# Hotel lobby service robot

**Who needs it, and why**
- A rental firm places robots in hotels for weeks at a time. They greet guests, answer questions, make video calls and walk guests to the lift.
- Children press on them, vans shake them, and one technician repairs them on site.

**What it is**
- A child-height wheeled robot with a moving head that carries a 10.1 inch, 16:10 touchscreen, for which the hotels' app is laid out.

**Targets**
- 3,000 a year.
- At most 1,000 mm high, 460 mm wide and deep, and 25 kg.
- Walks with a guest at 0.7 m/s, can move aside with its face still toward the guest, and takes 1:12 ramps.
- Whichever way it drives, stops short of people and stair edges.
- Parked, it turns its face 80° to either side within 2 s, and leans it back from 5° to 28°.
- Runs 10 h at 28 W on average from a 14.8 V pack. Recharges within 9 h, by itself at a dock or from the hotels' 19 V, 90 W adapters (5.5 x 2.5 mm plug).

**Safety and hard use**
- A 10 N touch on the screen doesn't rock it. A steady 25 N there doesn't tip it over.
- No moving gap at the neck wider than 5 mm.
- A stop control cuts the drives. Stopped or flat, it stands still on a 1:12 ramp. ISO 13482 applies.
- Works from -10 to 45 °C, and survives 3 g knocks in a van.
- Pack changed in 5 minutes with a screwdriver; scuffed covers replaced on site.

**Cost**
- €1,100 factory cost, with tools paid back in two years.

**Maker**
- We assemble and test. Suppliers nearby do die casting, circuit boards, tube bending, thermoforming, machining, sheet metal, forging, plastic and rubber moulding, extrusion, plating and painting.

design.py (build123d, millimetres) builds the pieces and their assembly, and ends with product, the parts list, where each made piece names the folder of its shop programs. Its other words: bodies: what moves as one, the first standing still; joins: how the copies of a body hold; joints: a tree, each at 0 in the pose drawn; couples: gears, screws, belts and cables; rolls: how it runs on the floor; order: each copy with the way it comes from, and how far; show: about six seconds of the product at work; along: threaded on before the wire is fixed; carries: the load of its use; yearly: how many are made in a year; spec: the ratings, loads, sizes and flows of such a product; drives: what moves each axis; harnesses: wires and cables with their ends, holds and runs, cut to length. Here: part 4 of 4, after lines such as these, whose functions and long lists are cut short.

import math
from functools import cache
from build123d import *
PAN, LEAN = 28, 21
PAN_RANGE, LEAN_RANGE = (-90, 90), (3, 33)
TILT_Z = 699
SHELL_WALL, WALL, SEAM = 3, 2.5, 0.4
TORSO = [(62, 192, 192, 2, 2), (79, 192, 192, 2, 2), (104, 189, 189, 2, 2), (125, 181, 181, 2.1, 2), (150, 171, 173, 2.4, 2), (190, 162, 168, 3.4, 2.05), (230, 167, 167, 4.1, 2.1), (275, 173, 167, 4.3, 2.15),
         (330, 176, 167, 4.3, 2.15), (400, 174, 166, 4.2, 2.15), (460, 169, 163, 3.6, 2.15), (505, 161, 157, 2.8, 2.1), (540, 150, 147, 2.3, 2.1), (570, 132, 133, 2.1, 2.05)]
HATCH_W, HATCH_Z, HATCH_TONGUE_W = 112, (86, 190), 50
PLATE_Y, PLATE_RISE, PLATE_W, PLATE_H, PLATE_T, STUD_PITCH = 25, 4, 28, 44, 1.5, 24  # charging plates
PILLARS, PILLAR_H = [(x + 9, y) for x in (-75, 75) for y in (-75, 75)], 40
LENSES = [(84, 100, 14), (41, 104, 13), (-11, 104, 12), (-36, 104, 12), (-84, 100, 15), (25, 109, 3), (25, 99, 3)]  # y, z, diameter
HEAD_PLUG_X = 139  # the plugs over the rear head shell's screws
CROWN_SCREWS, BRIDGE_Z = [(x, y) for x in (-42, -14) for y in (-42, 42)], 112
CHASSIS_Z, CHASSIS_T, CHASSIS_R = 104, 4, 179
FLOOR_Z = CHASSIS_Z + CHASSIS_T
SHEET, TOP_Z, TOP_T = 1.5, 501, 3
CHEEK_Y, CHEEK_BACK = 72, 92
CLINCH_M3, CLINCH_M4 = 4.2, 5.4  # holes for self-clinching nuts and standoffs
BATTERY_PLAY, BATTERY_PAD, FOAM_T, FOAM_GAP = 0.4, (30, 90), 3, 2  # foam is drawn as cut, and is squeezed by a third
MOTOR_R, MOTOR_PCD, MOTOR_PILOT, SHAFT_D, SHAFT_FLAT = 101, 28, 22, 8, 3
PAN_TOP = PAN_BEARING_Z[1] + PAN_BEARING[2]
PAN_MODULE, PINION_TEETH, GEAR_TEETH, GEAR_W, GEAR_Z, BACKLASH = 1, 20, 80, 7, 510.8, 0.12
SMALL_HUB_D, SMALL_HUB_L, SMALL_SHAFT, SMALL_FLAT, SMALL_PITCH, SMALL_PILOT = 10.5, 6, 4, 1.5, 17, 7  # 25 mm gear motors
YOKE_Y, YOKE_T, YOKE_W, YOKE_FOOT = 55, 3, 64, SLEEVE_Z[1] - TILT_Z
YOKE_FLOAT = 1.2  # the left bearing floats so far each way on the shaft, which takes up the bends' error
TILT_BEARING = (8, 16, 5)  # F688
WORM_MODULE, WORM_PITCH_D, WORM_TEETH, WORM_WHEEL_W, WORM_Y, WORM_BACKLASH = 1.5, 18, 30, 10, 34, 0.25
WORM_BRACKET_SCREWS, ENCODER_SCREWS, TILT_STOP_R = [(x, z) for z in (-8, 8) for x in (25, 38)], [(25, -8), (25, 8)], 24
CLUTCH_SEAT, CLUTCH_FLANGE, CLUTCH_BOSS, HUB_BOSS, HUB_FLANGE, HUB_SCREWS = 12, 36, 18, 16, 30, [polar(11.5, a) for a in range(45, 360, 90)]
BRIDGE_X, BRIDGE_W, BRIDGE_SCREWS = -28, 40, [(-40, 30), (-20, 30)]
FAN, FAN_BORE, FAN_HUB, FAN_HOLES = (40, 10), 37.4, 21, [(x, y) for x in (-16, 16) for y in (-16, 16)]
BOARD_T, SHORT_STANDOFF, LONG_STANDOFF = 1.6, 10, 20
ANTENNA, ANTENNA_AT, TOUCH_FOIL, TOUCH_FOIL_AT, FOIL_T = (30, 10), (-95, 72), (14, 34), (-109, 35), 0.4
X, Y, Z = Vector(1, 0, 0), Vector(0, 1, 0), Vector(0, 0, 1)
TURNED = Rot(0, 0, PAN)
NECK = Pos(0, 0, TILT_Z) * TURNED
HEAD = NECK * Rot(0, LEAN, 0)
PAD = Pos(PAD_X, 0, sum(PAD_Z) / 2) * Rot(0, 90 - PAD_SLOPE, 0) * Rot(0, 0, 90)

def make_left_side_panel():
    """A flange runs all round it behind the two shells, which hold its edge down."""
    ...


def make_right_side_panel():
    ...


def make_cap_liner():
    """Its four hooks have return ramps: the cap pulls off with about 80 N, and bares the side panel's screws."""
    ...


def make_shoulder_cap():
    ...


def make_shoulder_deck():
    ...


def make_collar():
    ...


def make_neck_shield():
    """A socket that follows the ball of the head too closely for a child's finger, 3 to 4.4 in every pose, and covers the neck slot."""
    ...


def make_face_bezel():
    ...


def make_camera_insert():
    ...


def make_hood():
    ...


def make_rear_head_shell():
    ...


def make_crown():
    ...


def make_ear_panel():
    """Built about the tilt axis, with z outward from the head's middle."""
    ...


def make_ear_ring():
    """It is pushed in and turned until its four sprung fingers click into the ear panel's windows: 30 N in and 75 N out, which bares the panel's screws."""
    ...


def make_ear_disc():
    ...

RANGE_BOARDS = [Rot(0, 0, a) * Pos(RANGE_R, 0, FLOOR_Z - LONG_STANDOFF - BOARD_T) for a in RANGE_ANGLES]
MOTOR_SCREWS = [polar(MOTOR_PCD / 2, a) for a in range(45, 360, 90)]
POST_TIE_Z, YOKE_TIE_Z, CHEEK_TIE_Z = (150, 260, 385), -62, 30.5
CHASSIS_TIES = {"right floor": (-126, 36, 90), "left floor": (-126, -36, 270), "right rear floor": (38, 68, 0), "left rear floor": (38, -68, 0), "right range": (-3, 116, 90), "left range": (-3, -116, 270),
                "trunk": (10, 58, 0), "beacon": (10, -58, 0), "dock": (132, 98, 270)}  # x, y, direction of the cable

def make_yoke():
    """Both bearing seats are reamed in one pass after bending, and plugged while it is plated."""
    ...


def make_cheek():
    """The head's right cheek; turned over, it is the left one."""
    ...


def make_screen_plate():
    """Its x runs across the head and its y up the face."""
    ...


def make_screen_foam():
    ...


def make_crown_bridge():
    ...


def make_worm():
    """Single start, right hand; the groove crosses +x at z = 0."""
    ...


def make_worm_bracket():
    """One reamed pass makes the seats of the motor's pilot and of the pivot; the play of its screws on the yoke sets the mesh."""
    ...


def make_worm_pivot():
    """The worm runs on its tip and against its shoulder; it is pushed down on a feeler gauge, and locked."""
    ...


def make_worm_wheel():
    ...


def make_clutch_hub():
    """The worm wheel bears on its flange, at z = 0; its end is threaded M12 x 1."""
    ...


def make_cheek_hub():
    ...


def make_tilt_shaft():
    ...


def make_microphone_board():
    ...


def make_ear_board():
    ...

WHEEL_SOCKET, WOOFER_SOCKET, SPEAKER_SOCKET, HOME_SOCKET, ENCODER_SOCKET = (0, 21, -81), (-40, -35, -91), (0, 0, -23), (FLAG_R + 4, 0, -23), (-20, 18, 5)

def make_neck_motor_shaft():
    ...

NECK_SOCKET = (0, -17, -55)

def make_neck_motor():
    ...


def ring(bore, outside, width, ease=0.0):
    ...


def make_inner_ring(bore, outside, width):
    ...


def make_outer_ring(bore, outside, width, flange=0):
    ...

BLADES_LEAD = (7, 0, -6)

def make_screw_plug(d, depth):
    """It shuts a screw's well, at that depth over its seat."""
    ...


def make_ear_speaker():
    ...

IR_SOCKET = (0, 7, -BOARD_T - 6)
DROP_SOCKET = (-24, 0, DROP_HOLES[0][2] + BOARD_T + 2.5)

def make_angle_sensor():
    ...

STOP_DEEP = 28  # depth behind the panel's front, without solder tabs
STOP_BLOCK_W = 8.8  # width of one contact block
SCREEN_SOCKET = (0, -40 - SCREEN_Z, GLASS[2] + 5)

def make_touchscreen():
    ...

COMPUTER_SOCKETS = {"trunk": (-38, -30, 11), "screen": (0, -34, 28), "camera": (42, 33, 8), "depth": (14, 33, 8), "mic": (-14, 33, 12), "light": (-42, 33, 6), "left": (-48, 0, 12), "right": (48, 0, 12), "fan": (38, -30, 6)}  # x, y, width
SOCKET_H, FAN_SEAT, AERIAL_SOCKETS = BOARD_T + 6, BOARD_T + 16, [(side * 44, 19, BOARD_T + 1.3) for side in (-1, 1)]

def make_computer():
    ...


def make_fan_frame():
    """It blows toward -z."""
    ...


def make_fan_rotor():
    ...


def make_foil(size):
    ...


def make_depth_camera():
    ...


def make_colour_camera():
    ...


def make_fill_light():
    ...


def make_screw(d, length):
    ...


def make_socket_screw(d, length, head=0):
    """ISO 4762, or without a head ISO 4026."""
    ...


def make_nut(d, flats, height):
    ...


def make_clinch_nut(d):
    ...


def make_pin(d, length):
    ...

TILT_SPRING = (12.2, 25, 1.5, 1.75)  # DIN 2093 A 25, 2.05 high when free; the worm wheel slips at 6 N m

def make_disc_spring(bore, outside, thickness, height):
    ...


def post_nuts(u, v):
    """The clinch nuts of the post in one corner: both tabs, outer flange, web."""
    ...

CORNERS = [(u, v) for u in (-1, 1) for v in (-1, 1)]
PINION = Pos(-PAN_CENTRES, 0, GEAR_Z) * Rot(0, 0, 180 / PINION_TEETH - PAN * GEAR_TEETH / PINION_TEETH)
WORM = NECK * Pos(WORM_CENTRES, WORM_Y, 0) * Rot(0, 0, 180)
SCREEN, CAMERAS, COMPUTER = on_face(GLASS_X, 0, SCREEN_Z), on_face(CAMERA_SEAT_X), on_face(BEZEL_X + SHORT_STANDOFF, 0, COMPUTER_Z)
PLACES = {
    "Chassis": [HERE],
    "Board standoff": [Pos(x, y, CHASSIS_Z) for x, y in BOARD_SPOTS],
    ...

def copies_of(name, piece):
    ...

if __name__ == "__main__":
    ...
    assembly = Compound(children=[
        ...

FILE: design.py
        *copies_of("Left side panel", make_left_side_panel()),  # Left side panel
        *copies_of("Right side panel", make_right_side_panel()),  # Right side panel
        *copies_of("Side panel screw", make_screw(4, 6)),  # Side panel screw
        *copies_of("Cap liner", make_cap_liner()),  # Cap liner
        *copies_of("Shoulder cap", make_shoulder_cap()),  # Shoulder cap
        *copies_of("Cap screw", make_screw(2.9, 8)),  # Cap screw
        *copies_of("Shoulder deck", make_shoulder_deck()),  # Shoulder deck
        *copies_of("Deck screw", make_screw(4, 8)),  # Deck screw
        *copies_of("Collar", make_collar()),  # Collar
        *copies_of("Neck shield", make_neck_shield()),  # Neck shield
        *copies_of("Shield screw", make_screw(2.9, 9.5)),  # Shield screw
        *copies_of("Yoke", make_yoke()),  # Yoke
        *copies_of("Tilt bearing outer ring", make_outer_ring(*TILT_BEARING, 18)),  # Tilt bearing outer ring
        *copies_of("Tilt bearing inner ring", make_inner_ring(*TILT_BEARING)),  # Tilt bearing inner ring
        *copies_of("Worm bracket", make_worm_bracket()),  # Worm bracket
        *copies_of("Tilt motor", make_neck_motor()),  # Tilt motor
        *copies_of("Tilt motor shaft", make_neck_motor_shaft()),  # Tilt motor shaft
        *copies_of("Tilt motor screw", make_screw(3, 6)),  # Tilt motor screw
        *copies_of("Worm", make_worm()),  # Worm
        *copies_of("Worm set screw", make_socket_screw(3, 4)),  # Worm set screw
        *copies_of("Thrust washer", ring(4.2, 10, 0.8)),  # Thrust washer
        *copies_of("Worm pivot", make_worm_pivot()),  # Worm pivot
        *copies_of("Pivot set screw", make_socket_screw(4, 8)),  # Pivot set screw
        *copies_of("Worm bracket screw", make_screw(3, 8)),  # Worm bracket screw
        *copies_of("Tilt stop screw", make_socket_screw(6, 25, 10)),  # Tilt stop screw
        *copies_of("Tilt stop nut", make_nut(6, 10, 5.2)),  # Tilt stop nut
        *copies_of("Tilt buffer", ring(6.05, 10, 12)),  # Tilt buffer
        *copies_of("Tilt shaft", make_tilt_shaft()),  # Tilt shaft
        *copies_of("Clutch hub", make_clutch_hub()),  # Clutch hub
        *copies_of("Worm wheel", make_worm_wheel()),  # Worm wheel
        *copies_of("Clutch spring", make_disc_spring(*TILT_SPRING)),  # Clutch spring
        *copies_of("Clutch nut", make_nut(CLUTCH_SEAT, 18, 6)),  # Clutch nut
        *copies_of("Clutch set screw", make_socket_screw(5, 6)),  # Clutch set screw
        *copies_of("Tilt encoder", make_angle_sensor()),  # Tilt encoder
        *copies_of("Tilt encoder ring", ring(SHAFT_D + 0.04, 14, 6)),  # Tilt encoder ring
        *copies_of("Encoder screw", make_screw(3, 10)),  # Encoder screw
        *copies_of("Cheek hub", make_cheek_hub()),  # Cheek hub
        *copies_of("Hub set screw", make_socket_screw(4, 5)),  # Hub set screw
        *copies_of("Yoke screw", make_screw(4, 10)),  # Yoke screw
        *copies_of("Cheek", make_cheek()),  # Cheek
        *copies_of("Cheek nut", make_clinch_nut(3)),  # Cheek nut
        *copies_of("Cheek screw", make_screw(3, 6)),  # Cheek screw
        *copies_of("Crown bridge", make_crown_bridge()),  # Crown bridge
        *copies_of("Bridge nut", make_clinch_nut(3)),  # Bridge nut
        *copies_of("Microphone standoff", ring(3, CLINCH_M3, SHORT_STANDOFF)),  # Microphone standoff
        *copies_of("Microphone board", make_microphone_board()),  # Microphone board
        *copies_of("Microphone board screw", make_screw(3, 6)),  # Microphone board screw
        *copies_of("Crown", make_crown()),  # Crown
        *copies_of("Microphone seal", ring(2.4, 5, FOAM_T)),  # Microphone seal
        *copies_of("Crown screw", make_screw(2.9, 8)),  # Crown screw
        *copies_of("Bridge screw", make_screw(3, 6)),  # Bridge screw
        *copies_of("Face bezel", make_face_bezel()),  # Face bezel
        *copies_of("Camera insert", make_camera_insert()),  # Camera insert
        *copies_of("Touchscreen", make_touchscreen()),  # Touchscreen
        *copies_of("Screen foam", make_screen_foam()),  # Screen foam
        *copies_of("Depth camera", make_depth_camera()),  # Depth camera
        *copies_of("Colour camera", make_colour_camera()),  # Colour camera
        *copies_of("Fill light", make_fill_light()),  # Fill light
        *copies_of("Camera screw", make_screw(2.9, 8)),  # Camera screw
        *copies_of("Screen plate", make_screen_plate()),  # Screen plate
        *copies_of("Face stud", make_pin(3, 8)),  # Face stud
        *copies_of("Computer standoff", ring(3, CLINCH_M3, SHORT_STANDOFF)),  # Computer standoff
        *copies_of("Screen plate screw", make_screw(2.9, 8)),  # Screen plate screw
        *copies_of("Computer", make_computer()),  # Computer
        *copies_of("Computer screw", make_screw(3, 6)),  # Computer screw
        *copies_of("Fan frame", make_fan_frame()),  # Fan frame
        *copies_of("Fan rotor", make_fan_rotor()),  # Fan rotor
        *copies_of("Fan screw", make_screw(3, 16)),  # Fan screw
        *copies_of("Hood", make_hood()),  # Hood
        *copies_of("Antenna", make_foil(ANTENNA)),  # Antenna
        *copies_of("Touch foil", make_foil(TOUCH_FOIL)),  # Touch foil
        *copies_of("Hood screw", make_screw(2.9, 9.5)),  # Hood screw
        *copies_of("Face nut", make_nut(3, 5.5, 2.4)),  # Face nut
        *copies_of("Rear head shell", make_rear_head_shell()),  # Rear head shell
        *copies_of("Rear head screw", make_screw(3, 6)),  # Rear head screw
        *copies_of("Head screw plug", make_screw_plug(12, HEAD_PLUG_X - CHEEK_BACK)),  # Head screw plug
        *copies_of("Ear panel", make_ear_panel()),  # Ear panel
        *copies_of("Ear speaker", make_ear_speaker()),  # Ear speaker
        *copies_of("Ear board", make_ear_board()),  # Ear board
        *copies_of("Ear fitting screw", make_screw(2.9, 8)),  # Ear fitting screw
        *copies_of("Ear panel screw", make_screw(3, 6)),  # Ear panel screw
        *copies_of("Ear light ring", make_ear_ring()),  # Ear light ring
        *copies_of("Ear disc", make_ear_disc()),  # Ear disc
    ])


# ================================================================ the product
def made(folder, material, finish):
    return {"folder": folder, "material": material, "finish": finish}


def bought(name, material, finish, grams, **more):
    return {"bought": name, "material": material, "finish": finish, "grams": grams, **more}


def tapped(d, centres, start, end, male=False):
    return [{"male": male, "d": d, "pitch": {3: 0.5, 4: 0.7, 16: 1}[d], "from": [x, y, start], "to": [x, y, end]} for x, y in centres]


WHITE, BLACK, SILVER, ZINC, BOARD = "#f1efec plastic", "black plastic", "#b8b6ae paint", "zinc steel", "green plastic"
WHEEL_MOTOR = "planetary gear motor 36 mm, 12 V, 22 W, 30:1, 150 rpm, 1 N m, encoder, suppressed"
PAN_MOTOR = "gear motor 25 mm, 12 V, 5 W, 100:1, 50 rpm, 0.3 N m, encoder, suppressed"
TILT_MOTOR = "gear motor 25 mm, 12 V, 8 W, 20:1, 250 rpm, 0.17 N m, suppressed"
THIN_BEARING, FLANGED_BEARING = "thin section bearing 40 x 52 x 7, radial, 3.4 kN", "flanged ball bearing F688ZZ 8 x 16 x 5"
ANGLE_SENSOR = "absolute magnetic encoder, ring and reader, bore 8, 12 bit, 5 V, PWM output"
NECK_MOTOR_THREADS = tapped(3, [(side * SMALL_PITCH / 2, 0) for side in (-1, 1)], 0, -5.5)
BUFFER = bought("rubber buffer 10 x 20 with an M3 x 4 stud", "rubber", "black rubber", 3, threads=tapped(3, [(0, 0)], 0, -4, True))
STOP_UNIT, FAN_UNIT = "emergency stop button 16 mm, 30 mm head, twist release, 1 NC", "axial fan 40 x 40 x 10, 5 V, 11 m3/h"

PIECES = {
    "Chassis": made("chassis", "mild steel S235", ZINC),
    "Board standoff": {"bought": "STANDOFF M3x10"},
    "Range standoff": {"bought": "STANDOFF M3x20"},
    "Grommet": bought("open rubber grommet 22 x 16, groove 4", "rubber", "black rubber", 2),
    "Middle grommet": bought("open rubber grommet 40 x 34, groove 4", "rubber", "black rubber", 4),
    "Motor bracket": made("motor_bracket", "mild steel S235", ZINC),
    "Wheel motor": bought(WHEEL_MOTOR, "steel and zinc", "steel", 370, threads=tapped(3, MOTOR_SCREWS, 0, -8.5)),
    "Wheel motor shaft": bought(WHEEL_MOTOR, "steel C45", "steel", 11),
    "Axle": made("axle", "steel C45", "blackened steel"),
    "Axle set screw": {"bought": "ISO4026 M4x5"},
    "Bearing housing": made("bearing_housing", "aluminium 6061-T6", "aluminium"),
    "Wheel bearing outer ring": {"bought": "BEARING 608"},
    "Wheel bearing inner ring": {"bought": "BEARING 608"},
    "Retaining washer": bought("large washer M3, 3.2 x 9 x 0.8", "steel", ZINC, 0.35),
    "Housing screw": {"bought": "ISO4762 M3x45"},
    "Omni wheel": bought("double-row omni wheel 100 x 38, twelve PU rollers, 8 mm flatted bore, 20 kg", "PA6", "dark grey plastic", 290),
    "Wheel washer": bought("large washer M3, 3.2 x 12 x 1", "steel", ZINC, 0.8),
    "Wheel screw": {"bought": "ISO7045 M3x10"},
    "Bracket washer": {"bought": "ISO7089 M4"},
    "Bracket screw": {"bought": "ISO7045 M4x8"},
    "Ballast": made("ballast", "mild steel S235", ZINC),
    "Ballast screw": {"bought": "ISO4762 M6x50"},
    "Range board": made("range_board", "FR4", BOARD),
    "Range baffle": made("range_baffle", "TPE", "black rubber"),
    "Range board screw": {"bought": "ISO7045 M3x6"},
    "Sensor strip window": made("sensor_strip", "PC", BLACK),
    "Strip screw": {"bought": "ISO7045 M3x6"},
    "Motion board": made("motion_board", "FR4", BOARD),
    "Power board": made("power_board", "FR4", BOARD),
    "Board screw": {"bought": "ISO7045 M3x6"},
    "Battery tray": made("battery_tray", "steel DC01", ZINC),
    "Tray nut": {"bought": "CLINCH M3"},
    "Connector stud": {"bought": "STUD M3x8"},
    "Battery connector": bought("panel blade connector, floating, two 30 A poles and two signal poles, with leads", "PBT", BLACK, 14),
    "Connector nut": {"bought": "ISO4032 M3"},
    "Battery": bought("lithium-ion battery pack 14.8 V 24 Ah, 4S8P 18650 of 3 Ah, 25 A, with protection board, thermistor and blade socket", "lithium cells", "blue plastic", 1700),
    "Battery strap": made("battery_strap", "steel DC01", ZINC),
    "Battery pad": made("battery_pad", "foam", "black foam"),
    "Strap screw": {"bought": "ISO7045 M4x8"},
    "Post": made("post", "steel DC01", ZINC),
    "Post nut": {"bought": "CLINCH M4"},
    "Post screw": {"bought": "ISO7045 M4x8"},
    "Side plate": made("side_plate", "steel DC01", ZINC),
    "Side plate nut": {"bought": "CLINCH M4"},
    "Side plate screw": {"bought": "ISO7045 M4x6"},
    "Woofer": bought("boxed woofer loudspeaker 78 mm, 4 ohm, 10 W, closed 1.2 litre box", "ABS", BLACK, 480),
    "Woofer screw": {"bought": "ISO7045 M4x8"},
    "Top plate": made("top_plate", "mild steel S235", ZINC),
    "Neck grommet": bought("open rubber grommet 30 x 24, groove 3", "rubber", "black rubber", 3),
    "Pan motor": bought(PAN_MOTOR, "steel", "steel", 100, threads=NECK_MOTOR_THREADS),
    "Pan motor shaft": bought(PAN_MOTOR, "steel", "steel", 2),
    "Pan motor screw": {"bought": "ISO7045 M3x6"},
    "Pinion hub": made("pinion_hub", "free-cutting steel 11SMnPb30", "blackened steel"),
    "Pan pinion": made("pan_pinion", "brass C360", "brass"),
    "Pinion spring": bought("disc spring 16 x 8.2 x 0.6, 1.05 high when free, 410 N as fitted", "spring steel", "blackened steel", 0.7),
    "Pinion nut": {"bought": "ISO4035 M8x1"},
    "Pinion set screw": {"bought": "ISO4026 M3x4"},
    "Neck support": made("neck_support", "PBT-GF30", BLACK),
    "Pan bearing outer ring": bought(THIN_BEARING, "bearing steel", "ground steel", 17),
    "Pan bearing inner ring": bought(THIN_BEARING, "bearing steel", "ground steel", 15),
    "Pan sleeve": made("pan_sleeve", "aluminium 6061-T6", "aluminium"),
    "Pan gear": made("pan_gear", "acetal (POM)", WHITE),
    "Pan flag": made("pan_flag", "mild steel S235", ZINC),
    "Gear screw": {"bought": "ISO7045 M3x12"},
    "Support screw": {"bought": "TAPPING 3.5x13"},
    "Pan buffer": BUFFER,
    "Home switch": bought("slotted optical home switch 5 V, 8 mm gap, side mount", "PC", BLACK, 3),
    "Home switch screw": {"bought": "ISO7045 M3x6"},
    "Top plate screw": {"bought": "ISO7045 M4x8"},
    "Pillar nut": {"bought": "CLINCH M4"},
    "Pillar": bought("brass hexagon pillar M4 x 40, male and female", "brass", "brass", 14, threads=tapped(4, [(0, 0)], PILLAR_H, PILLAR_H - 10) + tapped(4, [(0, 0)], 0, -8, True)),
    "Base tub": made("base_tub", "PC-ABS", WHITE),
    "Skid": made("skid", "acetal (POM)", BLACK),
    "Skid screw": {"bought": "TAPPING 3.5x13"},
    "Floor sensor": bought("infrared distance sensor module 5 V, 40 to 300 mm, analogue output, slanted optics", "FR4", BLACK, 5),
    "Floor sensor screw": {"bought": "TAPPING 2.9x8"},
    "Tub screw": {"bought": "ISO7045 M4x6"},
    "Front shell": made("front_shell", "ABS", WHITE),
    "Slot window": made("slot_window", "PC", BLACK),
    "Body heat sensor": bought("PIR body heat sensor module 5 V, 16 mm lens", "HDPE", "grey plastic", 6),
    "Chest ranger": bought("ultrasonic range sensor module 5 V, 22 mm head", "ABS", BLACK, 12),
    "Slot sensor": bought("infrared distance sensor module 5 V, 100 to 800 mm, 20 ms, analogue output, slanted optics", "FR4", BLACK, 5),
    "Chest sensor screw": {"bought": "TAPPING 2.9x8"},
    "Front shell screw": {"bought": "TAPPING 3.5x13"},
    "Rear shell": made("rear_shell", "ABS", WHITE),
    "Power switch": bought("snap-in rocker switch 21 x 15, 10 A 24 V dc", "PA6", BLACK, 5),
    "Stop button": bought(STOP_UNIT, "PA6", "yellow plastic", 5, threads=tapped(16, [(0, 0)], -9.5, -0.5, True)),
    "Stop button head": bought(STOP_UNIT, "PA6", "red plastic", 6),
    "Stop button nut": bought(STOP_UNIT, "PA6", "grey plastic", 1.5, threads=tapped(16, [(0, 0)], -5.9, -2)),
    "Stop button contacts": bought(STOP_UNIT, "PA6", "grey plastic", 5),
    "Charging plate": made("charging_plate", "brass C260", "nickel"),
    "Plate stud": {"bought": "STUD M3x12"},
    "Plate nut": {"bought": "ISO4032 M3"},
    "Terminal nut": {"bought": "ISO4032 M3"},
    "Charge jack": {"bought": "JACK 5.5x2.5"},
    "Jack nut": {"bought": "ISO4035 M8x1"},
    "Beacon receiver": bought("infrared receiver module 38 kHz, 3.3 V, 10 mm lens", "FR4", BLACK, 4),
    "Beacon screw": {"bought": "TAPPING 2.9x8"},
    "Rear shell screw": {"bought": "ISO7045 M4x6"},
    "Screw plug": bought("white silicone tapered plug 12 x 8", "silicone", "#f1efec rubber", 1),
    "Battery hatch": made("battery_hatch", "ABS", WHITE),
    "Battery bumper": bought("push-in rubber bumper 10 x 4, for a 4.8 hole", "rubber", "black rubber", 0.5),
    "Hatch screw": {"bought": "ISO7045 M3x6"},
    "Left side panel": made("left_side_panel", "ABS", SILVER),
    "Right side panel": made("right_side_panel", "ABS", SILVER),
    "Side panel screw": {"bought": "ISO7045 M4x6"},
    "Cap liner": made("cap_liner", "ABS", BLACK),
    "Shoulder cap": made("shoulder_cap", "ABS", WHITE),
    "Cap screw": {"bought": "TAPPING 2.9x8"},
    "Shoulder deck": made("shoulder_deck", "ABS", SILVER),
    "Deck screw": {"bought": "ISO7045 M4x8"},
    "Collar": made("collar", "ABS", "chrome"),
    "Neck shield": made("neck_shield", "ABS", BLACK),
    "Shield screw": {"bought": "TAPPING 2.9x9.5"},
    "Yoke": made("yoke", "mild steel S235", ZINC),
    "Tilt bearing outer ring": bought(FLANGED_BEARING, "bearing steel", "ground steel", 3),
    "Tilt bearing inner ring": bought(FLANGED_BEARING, "bearing steel", "ground steel", 1.5),
    "Worm bracket": made("worm_bracket", "aluminium 6061-T6", "aluminium"),
    "Tilt motor": bought(TILT_MOTOR, "steel", "steel", 95, threads=NECK_MOTOR_THREADS),
    "Tilt motor shaft": bought(TILT_MOTOR, "steel", "steel", 2),
    "Tilt motor screw": {"bought": "ISO7045 M3x6"},
    "Worm": made("worm", "steel C45", "blackened steel"),
    "Worm set screw": {"bought": "ISO4026 M3x4"},
    "Thrust washer": bought("bronze thrust washer 4.2 x 10 x 0.8", "phosphor bronze", "bronze", 0.5),
    "Worm pivot": made("worm_pivot", "phosphor bronze", "bronze"),
    "Pivot set screw": {"bought": "ISO4026 M4x8"},
    "Worm bracket screw": {"bought": "ISO7045 M3x8"},
    "Tilt stop screw": {"bought": "ISO4762 M6x25"},
    "Tilt stop nut": {"bought": "ISO4032 M6"},
    "Tilt buffer": bought("polyurethane sleeve 10 x 6 x 12, 90 Shore A", "TPU", "black rubber", 0.7),
    "Tilt shaft": made("tilt_shaft", "steel C45", "blackened steel"),
    "Clutch hub": made("clutch_hub", "free-cutting steel 11SMnPb30", "blackened steel"),
    "Worm wheel": made("worm_wheel", "brass C360", "brass"),
    "Clutch spring": bought("disc spring 25 x 12.2 x 1.5, 2.05 high when free, 2170 N as fitted", "spring steel", "blackened steel", 4.4),
    "Clutch nut": {"bought": "ISO4035 M12x1"},
    "Clutch set screw": {"bought": "ISO4026 M5x6"},
    "Tilt encoder": bought(ANGLE_SENSOR, "PBT", BLACK, 12, threads=tapped(3, [(-x, y) for x, y in ENCODER_SCREWS], 0, 8)),
    "Tilt encoder ring": bought(ANGLE_SENSOR, "ferrite", "black ferrite", 3),
    "Encoder screw": {"bought": "ISO7045 M3x10"},
    "Cheek hub": made("cheek_hub", "free-cutting steel 11SMnPb30", "blackened steel"),
    "Hub set screw": {"bought": "ISO4026 M4x5"},
    "Yoke screw": {"bought": "ISO7045 M4x10"},
    "Cheek": made("cheek", "steel DC01", ZINC),
    "Cheek nut": {"bought": "CLINCH M3"},
    "Cheek screw": {"bought": "ISO7045 M3x6"},
    "Crown bridge": made("crown_bridge", "steel DC01", ZINC),
    "Bridge nut": {"bought": "CLINCH M3"},
    "Microphone standoff": {"bought": "STANDOFF M3x10"},
    "Microphone board": made("microphone_board", "FR4", BOARD),
    "Microphone board screw": {"bought": "ISO7045 M3x6"},
    "Crown": made("crown", "ABS", WHITE),
    "Microphone seal": bought("self-adhesive foam washer 5 x 2.4 x 3", "foam", "black foam", 0.02),
    "Crown screw": {"bought": "TAPPING 2.9x8"},
    "Bridge screw": {"bought": "ISO7045 M3x6"},
    "Face bezel": made("face_bezel", "ABS", SILVER),
    "Camera insert": made("camera_insert", "PC", "#b8b6ae plastic"),
    "Touchscreen": bought("10.1 inch capacitive touchscreen, LCD with bonded glass, eDP, 3 W", "glass", "#1f3fb4 plastic", 330),
    "Screen foam": made("screen_foam", "foam", "black foam"),
    "Depth camera": bought("structured-light depth camera module, USB, 5 V 2 W", "aluminium and glass", BLACK, 25),
    "Colour camera": bought("8 megapixel colour camera module, USB, 5 V", "PC", BLACK, 5),
    "Fill light": bought("white LED fill light module with lens, 5 V 0.5 W", "PC", "dark grey plastic", 4),
    "Camera screw": {"bought": "TAPPING 2.9x8"},
    "Screen plate": made("screen_plate", "steel DC01", ZINC),
    "Face stud": {"bought": "STUD M3x8"},
    "Computer standoff": {"bought": "STANDOFF M3x10"},
    "Screen plate screw": {"bought": "TAPPING 2.9x8"},
    "Computer": bought("Android single-board computer, 4 x 1.8 GHz, 4 GB, with Wi-Fi, CAN, audio amplifier and heat spreader, 9 V 8 W", "FR4 and aluminium", BOARD, 140, threads=tapped(3, FAN_HOLES, FAN_SEAT, FAN_SEAT - 9)),
    "Computer screw": {"bought": "ISO7045 M3x6"},
    "Fan frame": bought(FAN_UNIT, "PBT", BLACK, 10),
    "Fan rotor": bought(FAN_UNIT, "PBT", "dark grey plastic", 7),
    "Fan screw": {"bought": "ISO7045 M3x16"},
    "Hood": made("hood", "ABS", SILVER),
    "Antenna": bought("self-adhesive 2.4 GHz antenna foil with coaxial lead", "polyimide", BLACK, 1),
    "Touch foil": bought("self-adhesive capacitive touch foil with guard", "polyimide", "copper", 1),
    "Hood screw": {"bought": "TAPPING 2.9x9.5"},
    "Face nut": {"bought": "ISO4032 M3"},
    "Rear head shell": made("rear_head_shell", "ABS", WHITE),
    "Rear head screw": {"bought": "ISO7045 M3x6"},
    "Head screw plug": bought("white silicone tapered plug 10 x 8", "silicone", "#f1efec rubber", 0.7),
    "Ear panel": made("ear_panel", "ABS", SILVER),
    "Ear speaker": bought("40 mm square loudspeaker, 4 ohm, 3 W", "steel and ferrite", "dark grey paint", 44),
    "Ear board": made("ear_board", "FR4", BOARD),
    "Ear fitting screw": {"bought": "TAPPING 2.9x8"},
    "Ear panel screw": {"bought": "ISO7045 M3x6"},
    "Ear light ring": made("ear_ring", "PC", "#5cf5a8 plastic"),
    "Ear disc": made("ear_disc", "ABS", SILVER),
}


# ================================================================ wiring
# Rails: 14.8 V from the battery, through a 20 A blade fuse, the charger's pack switch and a transistor that the rocker switches; the drives get it through one more, which the stop button opens.
# Rocker and stop button each switch their own lead to ground.
# 9 V 5 A from the power board for the head (41 W at most); 5 V and 3.3 V from the motion board for sensors and encoders, the 5 V through two 0.75 A resettable fuses; 5 V and 3.3 V from the computer for the head's units and fan.
# The bridges pulse the battery's voltage down to the motors' 12 V. Wheel motors and their encoders: DRV8874 bridges, which limit them to 4.2 A and report the current, and timers of the motion board, by the wheel cables.
# Pan motor, its encoder and the home switch: a DRV8871 bridge and inputs of the motion board, by the pan harness.
# Tilt motor and tilt encoder: the same, by the trunk, which also takes 9 V and CAN up to the computer and its amplifier's pair down to the woofer.
# The trunk is tied to the yoke with the head straight ahead, and hangs free for half a metre, 300 of it on the pan axis.
# Range boards, floor and chest sensors and the beacon receiver: inputs of the motion board, each by its cable.
# The slot sensors see the floor 385 ahead of the front wheels, and the floor sensors 55 at least any other way.
# With 60 ms to react and braking at 1.5 m/s2, two thirds of what lifts a wheel, it stops in 261 from 0.8 m/s ahead and in 48 from 0.3 m/s otherwise; it backs onto the dock at 0.1 m/s.
# From 19 V at the plates or the jack the power board feeds the robot and, beside it, charges the pack in 8.8 h. It tells the motion board which inlet is live: a plug in the jack blocks driving.
# Brake: relays on the motion board close the wheel motors on themselves whenever the robot is parked, stopped or without power.
def place_of(copy):
    name, _, k = copy.rpartition("-")
    return PLACES[name][int(k) - 1]


def point(place, *at):
    return [round(v, 2) for v in (place * Pos(*at)).position]


def heading(place, way):
    return [round(v, 5) for v in (place * Pos(way)).position - place.position]


def end_on(copy, by, at, out, row=X, **more):
    """A plug or terminal on a bought unit, in that unit's coordinates."""
    place = place_of(copy)
    return {"on": copy, "by": by, "at": point(place, *at), "out": heading(place, out), "row": heading(place, row), **more}


def end_at(board, number, **more):
    return {"board": board, "ref": f"J{number}", **more}


def computer_end(socket, by, **more):
    return end_on("Computer-1", by, (*COMPUTER_SOCKETS[socket][:2], SOCKET_H), Z, **more)


def tie(copy, at, along, **more):
    return {"tie": copy, "at": point(place_of(copy), *at), "along": heading(place_of(copy), along), **more}


def chassis_ties(way, z=CHASSIS_Z - 1.8):
    """The chassis's ties that a way names, for a bundle at height z."""
    return {name: tie("Chassis-1", (x, y, z), Vector(polar(1, angle))) for name, (x, y, angle) in CHASSIS_TIES.items() if name in way}


def taped(copy, at, along):
    return {"by": "tape", "on": copy, "at": point(place_of(copy), *at), "along": heading(place_of(copy), along)}


def post_tie(k, level, off):
    """A tie on a post's web; off is the bundle's distance outside it."""
    return tie(f"Post-{k}", (off, 0, POST_TIE_Z[level]), Z)


def wires(first, second, nets, size="AWG28", amps=0.1):
    """Wires pin for pin between two ends; an end such as "board.4" starts at that pin."""
    (a, i), (b, j) = ((end + ".1").split(".")[:2] for end in (first, second))
    colour = lambda k, net: "black" if net == "GND" else "red" if net[0] in "+V" else ("white", "blue", "yellow", "green")[k % 4]
    return [[net, f"{a}.{int(i) + k}", f"{b}.{int(j) + k}", f"{size} {colour(k, net)}", amps] for k, net in enumerate(nets)]


def motor_wires(name, board, size, amps):
    return wires(board, "motor", [f"{name}_OUT1", f"{name}_OUT2"], size, amps) + wires(board + ".3", "motor.3", ["GND", "+3V3", f"{name}_A", f"{name}_B"])


def lead(name, after, ends, way, cover=None, holds=None, **conductors):
    """A harness of one run between two ends."""
    first, second = ends
    via = [first, *way, second]
    return {"name": name, "after": after, "ends": ends, "holds": holds or {}, "runs": [{"via": via, "cover": cover} if cover else via], **conductors}


def in_head(*points):
    return [point(HEAD, *p) for p in points]


MOTION, POWER, BOARDS_IN, FRAME_UP, NECK_ON, FACE_ON = "Motion board-1", "Power board-1", "Board screw-10", "Top plate screw-8", "Yoke screw-4", "Face nut-4"
WHEEL_WAYS = {"REAR": [110, [-20, 0, 140], [0, 0, 125], [6, 0, 105]], "RIGHT": [110, [-22, 16, 140], [-7, 9, 125], [-5, 8, 105]], "LEFT": [110, [-22, -16, 140], [-7, -9, 125], [-5, -8, 105]]}
RANGE_WAYS = [[140, [-35, 62, 138], [0, 84, 125], [4, 87, 105], [1, 98, 95], "right range", 35],
              [140, [-124, 9, 134], [-138, 4, 118], [-139, 4, 104], [-130, 20, 90], [-116, 52, 89]],
              [75, [-122, 0, 132], [-133, 0, 118], [-133, 0, 104], [-131, 0, 93]],
              [140, [-124, -9, 134], [-138, -4, 118], [-139, -4, 104], [-130, -20, 90], [-116, -52, 89]],
              [135, [-25, -62, 138], [4, -82, 125], [6, -85, 105], [1, -98, 95], "left range", 35]]
FLOOR_WAYS = [[110, [-124, 16, 138], [-134, 5, 120], [-134, 4, 104], [-126, 14, 95], "right floor", 110, [-118, 50, 75], [-104, 58, 56]],
              [110, [-124, -16, 138], [-134, -5, 120], [-134, -4, 104], [-126, -14, 95], "left floor", 110, [-118, -50, 75], [-104, -58, 56]],
              [145, [-20, 64, 136], [4, 80, 124], [6, 81, 104], [3, 98, 92], "right range", 110, [2, 130, 84], [2, 110, 56]],
              [170, [-35, -56, 142], [4, -78, 124], [6, -80, 104], [3, -98, 92], "left range", 110, [2, -130, 84], [2, -110, 56]],
              [130, [-18, 56, 138], [8, 78, 124], [11, 81, 104], [20, 73, 94], "right rear floor", 135, [70, 66, 85], [82, 50, 52]],
              [130, [-18, -56, 138], [8, -78, 124], [11, -81, 104], [20, -73, 94], "left rear floor", 135, [70, -66, 85], [82, -50, 52]]]
HATCH_PLUG, HATCH_PLUG_WAY = [150, 66, FLOOR_Z + 4], Vector(1, -1).normalized()
CHEST_SENSORS = {"PIR": end_on("Body heat sensor-1", "JST PH 3", (0, 0, SOCKET_H), Z), "RANGER": end_on("Chest ranger-1", "JST PH 3", (0, 0, SOCKET_H), Z),
                 **{f"SLOT{k}": end_on(f"Slot sensor-{k}", "JST PH 3", IR_SOCKET, Y) for k in (1, 2)}}
FACE_UNITS = [("Colour camera", "camera", LENSES[0]), ("Depth camera", "depth", LENSES[2]), ("Fill light", "light", LENSES[4])]


def face_lead(unit, socket, lens):
    nets = ["+5V", "GND"] if socket == "light" else ["+5V", "D-", "D+", "GND"]
    by, (y, z, _) = f"JST GH {len(nets)}", lens
    return lead(unit, "Computer screw-4", {"computer": computer_end(socket, by, keyed="labels"), "unit": end_on(f"{unit}-1", by, (y, z, BOARD_T + 4), Z)},
                [90, *in_head((-90, (y + COMPUTER_SOCKETS[socket][0]) / 2, 78))], "twisted", wires=wires("computer", "unit", nets, amps=0.4))


def ear_harness(k, side, socket):
    return {"name": f"{socket.title()} ear", "after": FACE_ON,
            "ends": {"computer": computer_end(socket, "JST GH 7", keyed="labels"), "ring": end_at(f"Ear board-{k}", 1), "speaker": end_on(f"Ear speaker-{k}", "JST PH 2", SPEAKER_SOCKET, -Z),
                     "foil": end_on(f"Touch foil-{k}", "lead", (0, 0, FOIL_T), Z)},
            "holds": {"cheek": tie(f"Cheek-{3 - k}", (-80, CHEEK_Y - 1.6, side * CHEEK_TIE_Z), X), "fork": {"at": point(HEAD, -32, side * 84, 0), "along": heading(HEAD, X)}},
            "runs": [["computer", 40, "cheek"], {"via": ["cheek", 65, *in_head((-62, side * 72, 14)), "fork"], "cover": "twisted"},
                     ["fork", 60, "speaker"], ["computer", 90, *in_head((-92, side * 56, 36), (-96, side * 74, 48)), "foil"], ["fork", 110, *in_head((20, side * 86, side * -10)), "ring"]],
            "wires": wires("computer", "ring", ["+5V", "GND", "GLOW"], "AWG26", 0.7) + wires("computer.4", "speaker", ["EAR+", "EAR-"], "AWG26", 0.8) + wires("computer.6", "foil", ["TOUCH", "GND"])}


HARNESSES = [
    *(lead(f"{name.title()} wheel", BOARDS_IN, {"board": end_at(MOTION, k + 1, keyed="labels"), "motor": end_on(f"Wheel motor-{k}", "Micro-Fit 2x3", WHEEL_SOCKET, Y, keyed="labels")}, way, wires=motor_wires(name, "board", "AWG20", 4.2))
      for k, (name, way) in enumerate(WHEEL_WAYS.items(), 1)),
    *(lead(f"Range board {k}", BOARDS_IN, {"board": end_at(MOTION, k + 8, keyed="labels"), "range": end_at(f"Range board-{k}", 1)}, way,
           holds=chassis_ties(way), wires=wires("board", "range", ["VRANGE>+5V", "GND", "PULSE", f"ECHO{k}>ECHO"])) for k, way in enumerate(RANGE_WAYS, 1)),
    *(lead(f"Floor sensor {k}", BOARDS_IN, {"board": end_at(MOTION, k + 13, keyed="labels"), "sensor": end_on(f"Floor sensor-{k}", "JST PH 3", DROP_SOCKET, -X, Y, keyed="labels")}, way,
           holds=chassis_ties(way, CHASSIS_Z - 3.6), wires=wires("board", "sensor", ["VSENSOR", "GND", f"FLOOR{k}"])) for k, way in enumerate(FLOOR_WAYS, 1)),
    lead("Drive supply", BOARDS_IN, {"power": end_at(POWER, 2), "motion": end_at(MOTION, 1)}, [95, [-60, 80, 158]], wires=wires("power", "motion", ["GND", "VBAT"], "AWG16 silicone", 15)),
    lead("Link", BOARDS_IN, {"power": end_at(POWER, 3, keyed="labels"), "motion": end_at(MOTION, 22, keyed="labels")}, [115, [-76, 85, 138], [-88, 56, 140]],
         wires=wires("power", "motion", ["VLOGIC", "PLUGGED", "DOCKED", "GAUGE", "STOPPED"], "AWG24", 0.5)),
    {"name": "Battery", "after": "Strap screw-4", "ends": {"pack": end_on("Battery connector-1", "lead", BLADES_LEAD, X, Y, pitch=5), "power": end_at(POWER, 1), "sense": end_at(POWER, 6)}, "holds": {},
     "runs": [["pack", 100, [6, 85, 162], "power"], ["pack", 90, [26, 85, 146], "sense"]], "wires": wires("pack", "power", ["GND", "VPACK"], "AWG14 silicone", 19) + wires("pack.3", "sense", ["NTC", "GND"], "AWG26")},
    {"name": "Switches", "after": FRAME_UP,
     "ends": {"power": end_at(POWER, 7, keyed="labels"), "stop": end_on("Stop button contacts-1", "spade 2.8", (STOP_BLOCK_W / 2, 0, -STOP_DEEP), -Z, Y, pitch=13.3, after="@back"), "rocker": end_on("Power switch-1", "spade 4.8", (0, 0, -11), -Z, pitch=7, after="@back")},
     "holds": {f"post{level}": post_tie(4, level, 2) for level in range(3)},
     "runs": [{"via": ["power", 125, [75, 110, 136], [110, 112, 122], [124, 94, 126], "post0", 112, "post1", 127, "post2"], "cover": "sleeve"}, ["post2", 125, [126, 62, 404], [104, 46, 416], "stop"], ["post2", 165, [126, 55, 402], [112, -10, 405], "rocker"]],
     "wires": wires("power", "stop", ["STOP", "GND"], "AWG24") + wires("power.3", "rocker", ["ON", "GND"], "AWG24")},
    lead("Dock", FRAME_UP, {"power": end_at(POWER, 5), "hatch": end_on("Chassis-1", "Micro-Fit 2x2", HATCH_PLUG, -HATCH_PLUG_WAY, Z, mates="Dock pad.plug")}, [110, [90, 126, 148], [124, 116, 120], "dock", 32],
         holds=chassis_ties(["dock"], FLOOR_Z + 2.5), wires=wires("power", "hatch", ["DOCK", "GND", "GND", "JACK"], "AWG20 silicone", 4)),
    {"name": "Dock pad", "after": "Jack nut-1",
     "ends": {"plug": end_on("Chassis-1", "Micro-Fit 2x2", HATCH_PLUG, HATCH_PLUG_WAY, Z, mates="Dock.hatch", after="@hatch"), "jack": end_on("Charge jack-1", "solder", (0, 0, -13), -Z, pitch=4),
              **{pole: end_on(f"Plate stud-{k}", "ring M3", (0, 0, PLATE_T + SHELL_WALL + 2.4), (X * side - Y).normalized(), Z) for pole, k, side in (("plus", 1, 1), ("minus", 3, -1))}},
     "holds": {},
     "runs": [["jack", 95, [158, 18, 146], "plug"], ["plus", 130, [172, -12, 144], [160, 22, 152], "plug"], ["minus", 95, [170, 16, 138], "plug"]],
     "wires": [[net, f"plug.{pin}", end, f"AWG20 silicone {colour}", 4] for pin, (net, end, colour) in enumerate([("DOCK", "plus.1", "red"), ("GND", "minus.1", "black"), ("GND", "jack.1", "black"), ("JACK", "jack.2", "red")], 1)]},
    lead("Beacon", FRAME_UP, {"board": end_at(MOTION, 21, keyed="labels"), "receiver": end_on("Beacon receiver-1", "JST PH 3", (0, 0, SOCKET_H), Z, after="@back")},
         [145, [-68, -58, 150], [-10, -66, 132], "beacon", 160, [75, -100, 116], [112, -112, 118], [124, -92, 128], "post", 140], holds={**chassis_ties(["beacon"], FLOOR_Z + 1.8), "post": post_tie(3, 0, 1.2)},
         wires=wires("board", "receiver", ["+3V3", "GND", "BEACON"])),
    {"name": "Chest", "after": FRAME_UP,
     "ends": {"board": end_at(MOTION, 8), **{name: {**end, "after": "@chest", "keyed": "labels"} for name, end in CHEST_SENSORS.items()}},
     "holds": {f"post{level}": post_tie(2, level, 2) for level in range(3)},
     "runs": [{"via": ["board", 85, [-115, 50, 138], [-130, 68, 128], "post0", 112, "post1", 128, [-126, 84, 320], "post2"], "cover": "braid"},
              ["post1", 140, [-126, 60, 238], [-118, -5, 240], "SLOT1"], ["post1", 95, [-126, 62, 244], [-121, 38, 244], "SLOT2"], ["post2", 110, [-130, 40, 402], "RANGER"], ["post2", 125, [-128, 40, 432], "PIR"]],
     "wires": [wire for k, name in enumerate(CHEST_SENSORS) for wire in wires(f"board.{3 * k + 1}", name, ["VSENSOR", "GND", name])]},
    {"name": "Pan", "after": FRAME_UP,
     "ends": {"drive": end_at(MOTION, 5), "input": end_at(MOTION, 6, keyed="labels"), "motor": end_on("Pan motor-1", "JST PH 6", NECK_SOCKET, -Y), "home": end_on("Home switch-1", "JST PH 3", HOME_SOCKET, -Z, Y)},
     "holds": {**{f"post{level}": post_tie(1, level, -4) for level in range(3)}, "plate": taped("Top plate-1", (-55, -54, TOP_Z - 1), X)},
     "runs": [["drive", 100, [-75, -70, 138], [-104, -82, 128], "post0"], ["input", 80, [-82, -66, 136], [-104, -80, 130], "post0"], {"via": ["post0", 112, "post1", 127, "post2"], "cover": "braid"},
              ["post2", 140, [-88, -72, 420], [-88, -20, 445], "motor"], ["post2", 150, [-90, -74, 450], "plate", 125, [15, -42, 474], [33, -12, 464], "home"]],
     "wires": motor_wires("PAN", "drive", "AWG24", 0.5) + wires("input", "home", ["VSENSOR", "GND", "HOME"])},

    {"name": "Trunk", "after": FRAME_UP,
     "ends": {"power": end_at(POWER, 4), "motion": end_at(MOTION, 7), "woofer": end_on("Woofer-1", "JST XH 2", WOOFER_SOCKET, -Z), "motor": end_on("Tilt motor-1", "JST PH 2", NECK_SOCKET, -Y, after=NECK_ON),
              "encoder": end_on("Tilt encoder-1", "JST PH 3", ENCODER_SOCKET, Y, after=NECK_ON), "computer": computer_end("trunk", "Micro-Fit 2x3", after=FACE_ON)},
     "holds": {**{f"post{level}": post_tie(4, level, -5) for level in range(2)}, "yoke": tie("Yoke-1", (0, YOKE_FLOAT + YOKE_T + 3.7 - YOKE_Y, YOKE_TIE_Z), Z, after=NECK_ON),
               "cheek": tie("Cheek-2", (-62, CHEEK_Y - 3, CHEEK_TIE_Z), -X, after=FACE_ON), **chassis_ties(["trunk"], FLOOR_Z + 2.3), "flank": taped("Side plate-2", (20, 356, SHEET + 1.6), -X)},
     "runs": [["power", 135, [-20, 118, 146], [-22, 72, 128], "trunk"], {"via": ["motion", 105, [-48, 42, 146], [-18, 48, 130], "trunk", 130, [60, 76, 120], [98, 80, 128], "post0"], "cover": "braid"},
              {"via": ["post0", 112, "post1", 530, [80, 68, 286], [14, 12, 290], [0, 0, 325], [0, 0, 490], [0, 0, 590], "yoke", 115, point(NECK, -18, -40, -36), "cheek"], "cover": "braid"}, ["cheek", 65, "computer"],
              {"via": ["post1", 155, [88, 88, 325], "flank", 130, "woofer"], "cover": "twisted"}, {"via": ["yoke", 95, point(NECK, 18, -28, -48), "motor"], "cover": "twisted"}, ["yoke", 50, "encoder"]],
     "wires": [*wires("power", "computer", ["+9V", "GND"], "AWG20 flex", 4.6), *wires("computer.5", "woofer", ["WOOFER+", "WOOFER-"], "AWG24 flex", 1),
               *wires("motion", "motor", ["TILT_OUT1", "TILT_OUT2"], "AWG24 flex", 0.7), *wires("motion.3", "encoder", ["VSENSOR", "GND", "ANGLE"], "AWG26 flex")],
     "cables": [{"kind": "2x0.14 twisted pair robot cable", "d": 2.6, "from": "motion", "to": "computer", "cores": [["CANH", "6", "3", "yellow", 0.1], ["CANL", "7", "4", "green", 0.1]]}]},
    lead("Screen", "Computer screw-4", {"computer": computer_end("screen", "FFC 40"), "screen": end_on("Touchscreen-1", "FFC 40", SCREEN_SOCKET, Z)}, [60, *in_head((-90, 0, -28))],
         cables=[{"kind": "FFC 40-way 0.5 pitch", "from": "computer", "to": "screen", "amps": 0.3}]),
    *(face_lead(*unit) for unit in FACE_UNITS),
    lead("Fan", "Fan screw-4", {"fan": end_on("Fan frame-1", "lead", (FAN[0] / 2, -11, 1.5), X, Y), "computer": computer_end("fan", "JST GH 2", keyed="labels")}, [40], wires=wires("fan", "computer", ["+5V", "GND"], amps=0.2)),
    lead("Microphones", FACE_ON, {"computer": computer_end("mic", "JST GH 8"), "board": end_at("Microphone board-1", 1)}, [105, *in_head((-70, -10, 80)), "bridge", 65, *in_head((14, 0, 114))],
         holds={"bridge": taped("Crown bridge-1", (BRIDGE_X, 0, BRIDGE_Z - SHEET - 1.5), X)},
         wires=wires("computer", "board", ["+3V3", "GND", "CLOCK", "GND", "DATA0", "DATA1", "DATA2", "DATA3"])),
    *(lead(f"Antenna {k}", "Hood screw-6", {"computer": end_on("Computer-1", "U.FL", AERIAL_SOCKETS[k - 1], Z, Y, exit=heading(COMPUTER, X * side)), "foil": end_on(f"Antenna-{k}", "lead", (0, 0, FOIL_T), Z)},
           [90, *in_head((-104, side * 72, 50))], cables=[{"kind": "coax", "d": 1.13, "from": "computer", "to": "foil"}]) for k, side in ((1, -1), (2, 1))),
    ear_harness(1, -1, "left"), ear_harness(2, 1, "right"),
]


# ================================================================ how it goes together and moves
def every(*names):
    return [f"{name}-{k + 1}" for name in names for k in range(len(PLACES[name]))]


def share(name, k, among):
    """The copies of a piece that belong to the k-th of several like units."""
    n = len(PLACES[name]) // among
    return every(name)[(k - 1) * n:k * n]


def axis_of(copy):
    return Plane(place_of(copy)).z_dir


def put(copies, way=None, travel=40):
    step = {"put": [copies] if isinstance(copies, str) else copies}
    return step if way is None else {**step, "from": [round(v, 6) for v in way], "travel": travel}


def led(copies, *moves):
    """A step whose way bends; the moves run from the place outward."""
    return {**put(copies), "path": [[round(v, 4) for v in move] for move in moves]}


def driven(copies, travel=15, sense=1):
    """Steps for fasteners, each of which comes along its own axis."""
    ways = {}
    for copy in every(copies) if isinstance(copies, str) else copies:
        ways.setdefault(tuple(round(v, 6) + 0 for v in axis_of(copy) * sense), []).append(copy)
    return [put(group, way, travel) for way, group in ways.items()]


def unit(name, way, travel, *steps):
    """A sub-assembly that is built aside and then fitted."""
    return [{"group": name, "steps": list(steps)}, put("@" + name, way, travel)]


def bearing(name, k):
    return [f"{name} bearing outer ring-{k}", f"{name} bearing inner ring-{k}"]


def wheel_module(k):
    """The bearings are pressed in by their outer rings, and the axle against a sleeve under the inner ones; the finished hub slides onto the motor."""
    out = axis_of(f"Axle-{k}")
    hub = unit(f"wheel hub {k}", out, 40, put(f"Bearing housing-{k}"), put(bearing("Wheel", 2 * k - 1), out), put(bearing("Wheel", 2 * k), out), put(f"Axle-{k}", -out, 70))
    return unit(f"wheel module {k}", -Z, 110, put([f"Wheel motor-{k}", f"Wheel motor shaft-{k}"]), put(f"Motor bracket-{k}", out, 70), *hub, put(share("Retaining washer", k, 3), out), *driven(share("Housing screw", k, 3), 50),
                *driven([f"Axle set screw-{k}"], 20), put(f"Omni wheel-{k}", out), put(f"Wheel washer-{k}", out), *driven([f"Wheel screw-{k}"]))


def post_nut_names(k):
    counts = [len(post_nuts(*corner)) for corner in CORNERS]
    return every("Post nut")[sum(counts[:k - 1]):sum(counts[:k])]


def joined(copies, to, how="press"):
    return [[copy, to, how] for copy in copies]


WHEELS = ["rear wheel", "right wheel", "left wheel"]
BACK, ACROSS, CROWNWARD = Plane(HEAD).x_dir, Plane(HEAD).y_dir, Plane(HEAD).z_dir
DOCKWARD, HATCH_HINGE_X = Plane(PAD).z_dir, TORSO[5][1] - SHELL_WALL

ORDER = [
    put("Chassis-1"), *driven("Board standoff", 15, -1), *driven("Range standoff", 25, -1), put(every("Grommet", "Middle grommet"), Z, 15),
    *(step for k in (1, 2, 3, 4) for step in unit(f"post {k}", Z, 40, put(f"Post-{k}"), *driven(post_nut_names(k), 5))), *driven("Post screw"),
    put("Sensor strip window-1", -X), *driven("Strip screw", 40),
    *(step for k, place in enumerate(RANGE_BOARDS, 1) for step in unit(f"range unit {k}", -Z, 40, put(f"Range board-{k}"), put(f"Range baffle-{k}", Plane(place).x_dir, 15))), *driven("Range board screw"),
    *(step for k in (1, 2, 3) for step in [*wheel_module(k), *driven(share("Bracket washer", k, 3)), *driven(share("Bracket screw", k, 3))]),
    put(every("Ballast"), -Z, 60), *driven("Ballast screw", 60),
    put(["Motion board-1", "Power board-1"], Z), *driven("Board screw"),
    *unit("tray", Z, 40, put("Battery tray-1"), *driven("Tray nut", 5), *driven("Connector stud", 15, -1), put("Battery connector-1", -X), *driven("Connector nut")),
    *unit("strap", Z, 80, put("Battery strap-1"), put("Battery pad-1", -Z, 80)), *driven("Strap screw"),
    *(step for k, way in ((1, -Y), (2, Y)) for step in unit(f"side plate {k}", way, 30, put(f"Side plate-{k}"), *driven(share("Side plate nut", k, 2), 5))), *driven("Side plate screw"),
    put("Woofer-1", -X, 100), *driven("Woofer screw"),
    *unit("pan unit", Z, 80, put("Top plate-1"), *driven("Pillar nut", 5), put("Neck grommet-1", Z, 15), put(["Pan motor-1", "Pan motor shaft-1"], -Z), *driven("Pan motor screw"),
          *unit("pan clutch", Z, 20, put("Pinion hub-1"), put("Pan pinion-1", Z), put("Pinion spring-1", Z), put("Pinion nut-1", Z), put("Pinion nut-2", Z)), *driven("Pinion set screw", 5),
          *unit("neck", Z, 40, put("Neck support-1"), put(bearing("Pan", 1), -Z), put(bearing("Pan", 2), Z), put("Pan sleeve-1", Z, 90), put("Pan gear-1", -Z), put("Pan flag-1", -Z), *driven("Gear screw")),
          *driven("Support screw"), *driven("Pan buffer"), put("Home switch-1", -Z), *driven("Home switch screw"), *driven("Pillar")),
    *driven("Top plate screw"),
    *unit("tub", -Z, 110, put("Base tub-1"), put(every("Skid"), -Z), *driven("Skid screw", 25), put(every("Floor sensor"), Z), *driven("Floor sensor screw")), *driven("Tub screw", 90),
    put("Left side panel-1", -Y, 90), put("Right side panel-1", Y, 90), *driven("Side panel screw", 80),
    *unit("chest", -X, 220, put("Front shell-1"), put("Slot window-1", X), put(every("Body heat sensor", "Chest ranger", "Slot sensor"), X), *driven("Chest sensor screw")), *driven("Front shell screw", 260),
    *unit("back", X, 220, put("Rear shell-1"), put("Power switch-1", X), put(["Stop button-1", "Stop button head-1"], X), *driven("Stop button nut", sense=-1), put("Stop button contacts-1", -X), put("Beacon receiver-1", -X), *driven("Beacon screw")),
    *driven("Rear shell screw", 80), *driven("Screw plug", 30),
    *(step for k, way in ((1, -Y), (2, Y)) for step in unit(f"shoulder {k}", way, 30, put(f"Cap liner-{k}"), put(f"Shoulder cap-{k}", way), *driven(share("Cap screw", k, 2)))),
    put("Shoulder deck-1", Z, 120), *driven("Deck screw", 40), put("Collar-1", axis_of("Collar-1"), 60), put("Neck shield-1", axis_of("Collar-1"), 60), *driven("Shield screw"),
    *unit("tilt unit", Z, 60, put("Yoke-1"), put(bearing("Tilt", 1), ACROSS), put(bearing("Tilt", 2), -ACROSS), *driven("Tilt stop screw", 30), *driven("Tilt stop nut", 25), *driven("Tilt buffer"),
          put(["Tilt encoder-1", "Tilt encoder ring-1"], ACROSS, 15), *driven("Encoder screw"),
          *unit("tilt clutch", Z, 60, put("Clutch hub-1"), put("Worm wheel-1", -ACROSS), put("Clutch spring-1", -ACROSS), put("Clutch nut-1", -ACROSS), put("Clutch nut-2", -ACROSS)), put("Tilt shaft-1", -ACROSS, 140), *driven("Clutch set screw"),
          *unit("worm drive", Plane(NECK).x_dir, 40, put("Worm bracket-1"), put(["Tilt motor-1", "Tilt motor shaft-1"], -Z), *driven("Tilt motor screw", 60),
                led("Thrust washer-1", Z * 12, ACROSS * -30), led("Worm-1", Z * 8.5, ACROSS * -30), *driven("Worm set screw", 5), put("Worm pivot-1", Z), *driven("Pivot set screw")),
          *driven("Worm bracket screw"), put("Cheek hub-1", ACROSS), put("Cheek hub-2", -ACROSS), *driven("Hub set screw")),
    *driven("Yoke screw"),
    *(step for k, way in ((1, ACROSS), (2, -ACROSS)) for step in unit(f"cheek {k}", way, 40, put(f"Cheek-{k}"), *driven(share("Cheek nut", k, 2), 5))), *driven("Cheek screw"),
    *unit("crown", CROWNWARD, 40, put("Crown bridge-1"), *driven("Bridge nut", 5), *driven("Microphone standoff", 15, -1), put("Microphone board-1", CROWNWARD), *driven("Microphone board screw"),
          *unit("crown cover", CROWNWARD, 40, put("Crown-1"), *driven("Microphone seal")), *driven("Crown screw")), *driven("Bridge screw"),
    {"group": "face", "steps": [put("Face bezel-1"), put("Camera insert-1", -BACK), put("Touchscreen-1", BACK), put(every("Depth camera", "Colour camera", "Fill light"), BACK), *driven("Camera screw"),
          *unit("screen plate", BACK, 30, put("Screen plate-1"), *driven(every("Face stud", "Computer standoff"), 15, -1), put("Screen foam-1", -BACK)), *driven("Screen plate screw"),
          put("Computer-1", BACK), *driven("Computer screw"), put(["Fan frame-1", "Fan rotor-1"], BACK), *driven("Fan screw", 25), *unit("hood", BACK, 60, put("Hood-1"), *driven(every("Antenna", "Touch foil"))), *driven("Hood screw")]},
    led("@face", BACK * -6.7, BACK * -160 + CROWNWARD * 70), *driven("Face nut"), led("Rear head shell-1", BACK * 14 + CROWNWARD * 58, BACK * 170 + CROWNWARD * 50), *driven("Rear head screw", 60), *driven("Head screw plug"),
    *(step for k, way in ((1, -ACROSS), (2, ACROSS)) for step in [
        *unit(f"ear {k}", way, 70, put(f"Ear panel-{k}"), put([f"Ear speaker-{k}", f"Ear board-{k}"], way), *driven(share("Ear fitting screw", k, 2))), *driven(share("Ear panel screw", k, 2), 70),
        *unit(f"ear ring {k}", way, 20, put(f"Ear light ring-{k}"), put(f"Ear disc-{k}", -way))]),
    put("Battery-1", X, 170),
    {"group": "hatch", "steps": [put("Battery hatch-1"), *driven("Battery bumper"), *(step for k in (1, 2) for step in unit(f"charging plate {k}", DOCKWARD, 20, put(f"Charging plate-{k}"), *driven(share("Plate stud", k, 2), 15, -1))),
          *driven("Plate nut"), put("Charge jack-1", DOCKWARD), *driven("Jack nut"), *driven("Terminal nut")]},
    {**led("@hatch", Z * -5, X * 60), "turn": {"at": [HATCH_HINGE_X, 0, HATCH_Z[1]], "axis": -Y, "angle": 12}}, *driven("Hatch screw", 40),
]

JOINS = [
    *joined(every("Board standoff", "Range standoff"), "Chassis-1"), *joined(every("Face stud", "Computer standoff"), "Screen plate-1"), *joined(every("Bridge nut", "Microphone standoff"), "Crown bridge-1"),
    *(join for k in (1, 2, 3, 4) for join in joined(post_nut_names(k), f"Post-{k}")), *joined(every("Connector stud"), "Battery tray-1"),
    *(join for k in (1, 2, 3) for join in joined(share("Wheel bearing outer ring", k, 3), f"Bearing housing-{k}") + joined(share("Wheel bearing inner ring", k, 3), f"Axle-{k}")),
    *(join for k in (1, 2) for join in [
        *joined(share("Side plate nut", k, 2), f"Side plate-{k}"), *joined(share("Plate stud", k, 2), f"Charging plate-{k}"), *joined(share("Cheek nut", k, 2), f"Cheek-{k}"),
        [f"Ear light ring-{k}", f"Ear panel-{k}", "snap"], [f"Ear disc-{k}", f"Ear light ring-{k}", "glue"]]),
    *joined(every("Pan bearing outer ring"), "Neck support-1"), *joined(every("Pan bearing inner ring"), "Pan sleeve-1", "glue"), *joined(every("Tilt bearing outer ring"), "Yoke-1"),
    ["Tilt encoder ring-1", "Tilt shaft-1", "glue"], *joined(every("Antenna", "Touch foil"), "Hood-1", "glue"),
    ["Cap liner-1", "Left side panel-1", "snap"], ["Cap liner-2", "Right side panel-1", "snap"], ["Power switch-1", "Rear shell-1", "snap"],
    *joined(every("Screw plug"), "Rear shell-1"), *joined(every("Head screw plug"), "Rear head shell-1"),
    *joined(every("Battery bumper"), "Battery hatch-1"), *([baffle, board, "glue"] for baffle, board in zip(every("Range baffle"), every("Range board"))),
    ["Slot window-1", "Front shell-1", "glue"], ["Camera insert-1", "Face bezel-1", "glue"], ["Screen foam-1", "Screen plate-1", "glue"], ["Battery pad-1", "Battery strap-1", "glue"],
    ["Tilt buffer-1", "Tilt stop screw-1", "glue"], *joined(every("Microphone seal"), "Crown-1", "glue"),
]

product = {
    "name": "Hotel lobby service robot",
    "yearly": 3000,
    "pieces": PIECES,
    "bodies": {
        "base": ["Chassis-1"],
        **{wheel: [copy for name in ("Wheel motor shaft", "Axle", "Axle set screw", "Wheel bearing inner ring", "Omni wheel", "Wheel washer", "Wheel screw") for copy in share(name, k + 1, 3)] for k, wheel in enumerate(WHEELS)},
        "pinion": every("Pan motor shaft", "Pinion hub", "Pan pinion", "Pinion spring", "Pinion nut", "Pinion set screw"),
        "neck": every("Pan sleeve", "Pan bearing inner ring", "Pan gear", "Pan flag", "Gear screw", "Yoke", "Yoke screw", "Tilt bearing outer ring", "Worm bracket", "Worm bracket screw", "Tilt motor", "Tilt motor screw",
                      "Thrust washer", "Worm pivot", "Pivot set screw", "Tilt stop screw", "Tilt stop nut", "Tilt buffer", "Tilt encoder", "Encoder screw"),
        "worm": every("Tilt motor shaft", "Worm", "Worm set screw"),
        "head": every("Tilt shaft", "Tilt bearing inner ring", "Clutch hub", "Worm wheel", "Clutch spring", "Clutch nut", "Clutch set screw", "Tilt encoder ring", "Cheek hub", "Hub set screw", *list(PLACES)[list(PLACES).index("Cheek"):]),
    },
    "joins": JOINS,
    "joints": [
        *({"name": wheel, "type": "hinge", "on": "base", "moves": wheel, "at": place.position, "axis": Plane(place).z_dir} for wheel, place in zip(WHEELS, PLACES["Omni wheel"])),
        {"name": "pan", "type": "hinge", "on": "base", "moves": "neck", "at": [0, 0, PAN_TOP], "axis": Z, "range": [end - PAN for end in PAN_RANGE]},
        {"name": "pinion", "type": "hinge", "on": "base", "moves": "pinion", "at": PINION.position, "axis": Z},
        {"name": "tilt", "type": "hinge", "on": "neck", "moves": "head", "at": [0, 0, TILT_Z], "axis": ACROSS, "range": [end - LEAN for end in LEAN_RANGE]},
        {"name": "worm", "type": "hinge", "on": "neck", "moves": "worm", "at": WORM.position, "axis": Z},
    ],
    # The worm runs in grease, and holds the head without power.
    "couples": [{"follows": "pinion", "drive": "pan", "ratio": -GEAR_TEETH / PINION_TEETH, "between": ["Pan pinion-1", "Pan gear-1"]},
                {"follows": "worm", "drive": "tilt", "ratio": WORM_TEETH, "between": ["Worm-1", "Worm wheel-1"]}],
    "drives": [*({"joint": wheel, "by": [f"Wheel motor-{k + 1}", f"Wheel motor shaft-{k + 1}"], "rated": 1, "peak": 2.5, "speed": 900} for k, wheel in enumerate(WHEELS)),
               {"joint": "pan", "by": ["Pan motor-1", "Pan motor shaft-1"], "rated": 1, "peak": 2, "speed": 60},
               {"joint": "tilt", "by": ["Tilt motor-1", "Tilt motor shaft-1"], "rated": 2, "peak": 4, "speed": 40}],
    "rolls": {"along": heading(TURNED, -X), "wheels": [[wheel, f"Omni wheel-{k + 1}"] for k, wheel in enumerate(WHEELS)]},
    "carries": [{"on": ["Touchscreen-1"], "newtons": 10, "way": BACK}],  # a child's touch; 19 N there rock it onto a pair of skids, which hold up to 34 N
    "harnesses": HARNESSES,
    "order": ORDER,
    "show": [{"move": {"tilt": -12}, "seconds": 0.6}, {"move": {"roll": 400}, "seconds": 1.5}, {"light": True, "seconds": 0.3}, {"move": {"pan": -75, "tilt": -18}, "seconds": 1.4},
             {"move": {"pan": 35, "tilt": 12}, "seconds": 2}, {"move": {"pan": 0, "tilt": 0}, "seconds": 0.8}],
    "spec": {"size": [390, 418, 865], "grams": 22600, "volts": 14.8, "watts": 28, "run_hours": 10, "celsius": [-10, 45]},
}
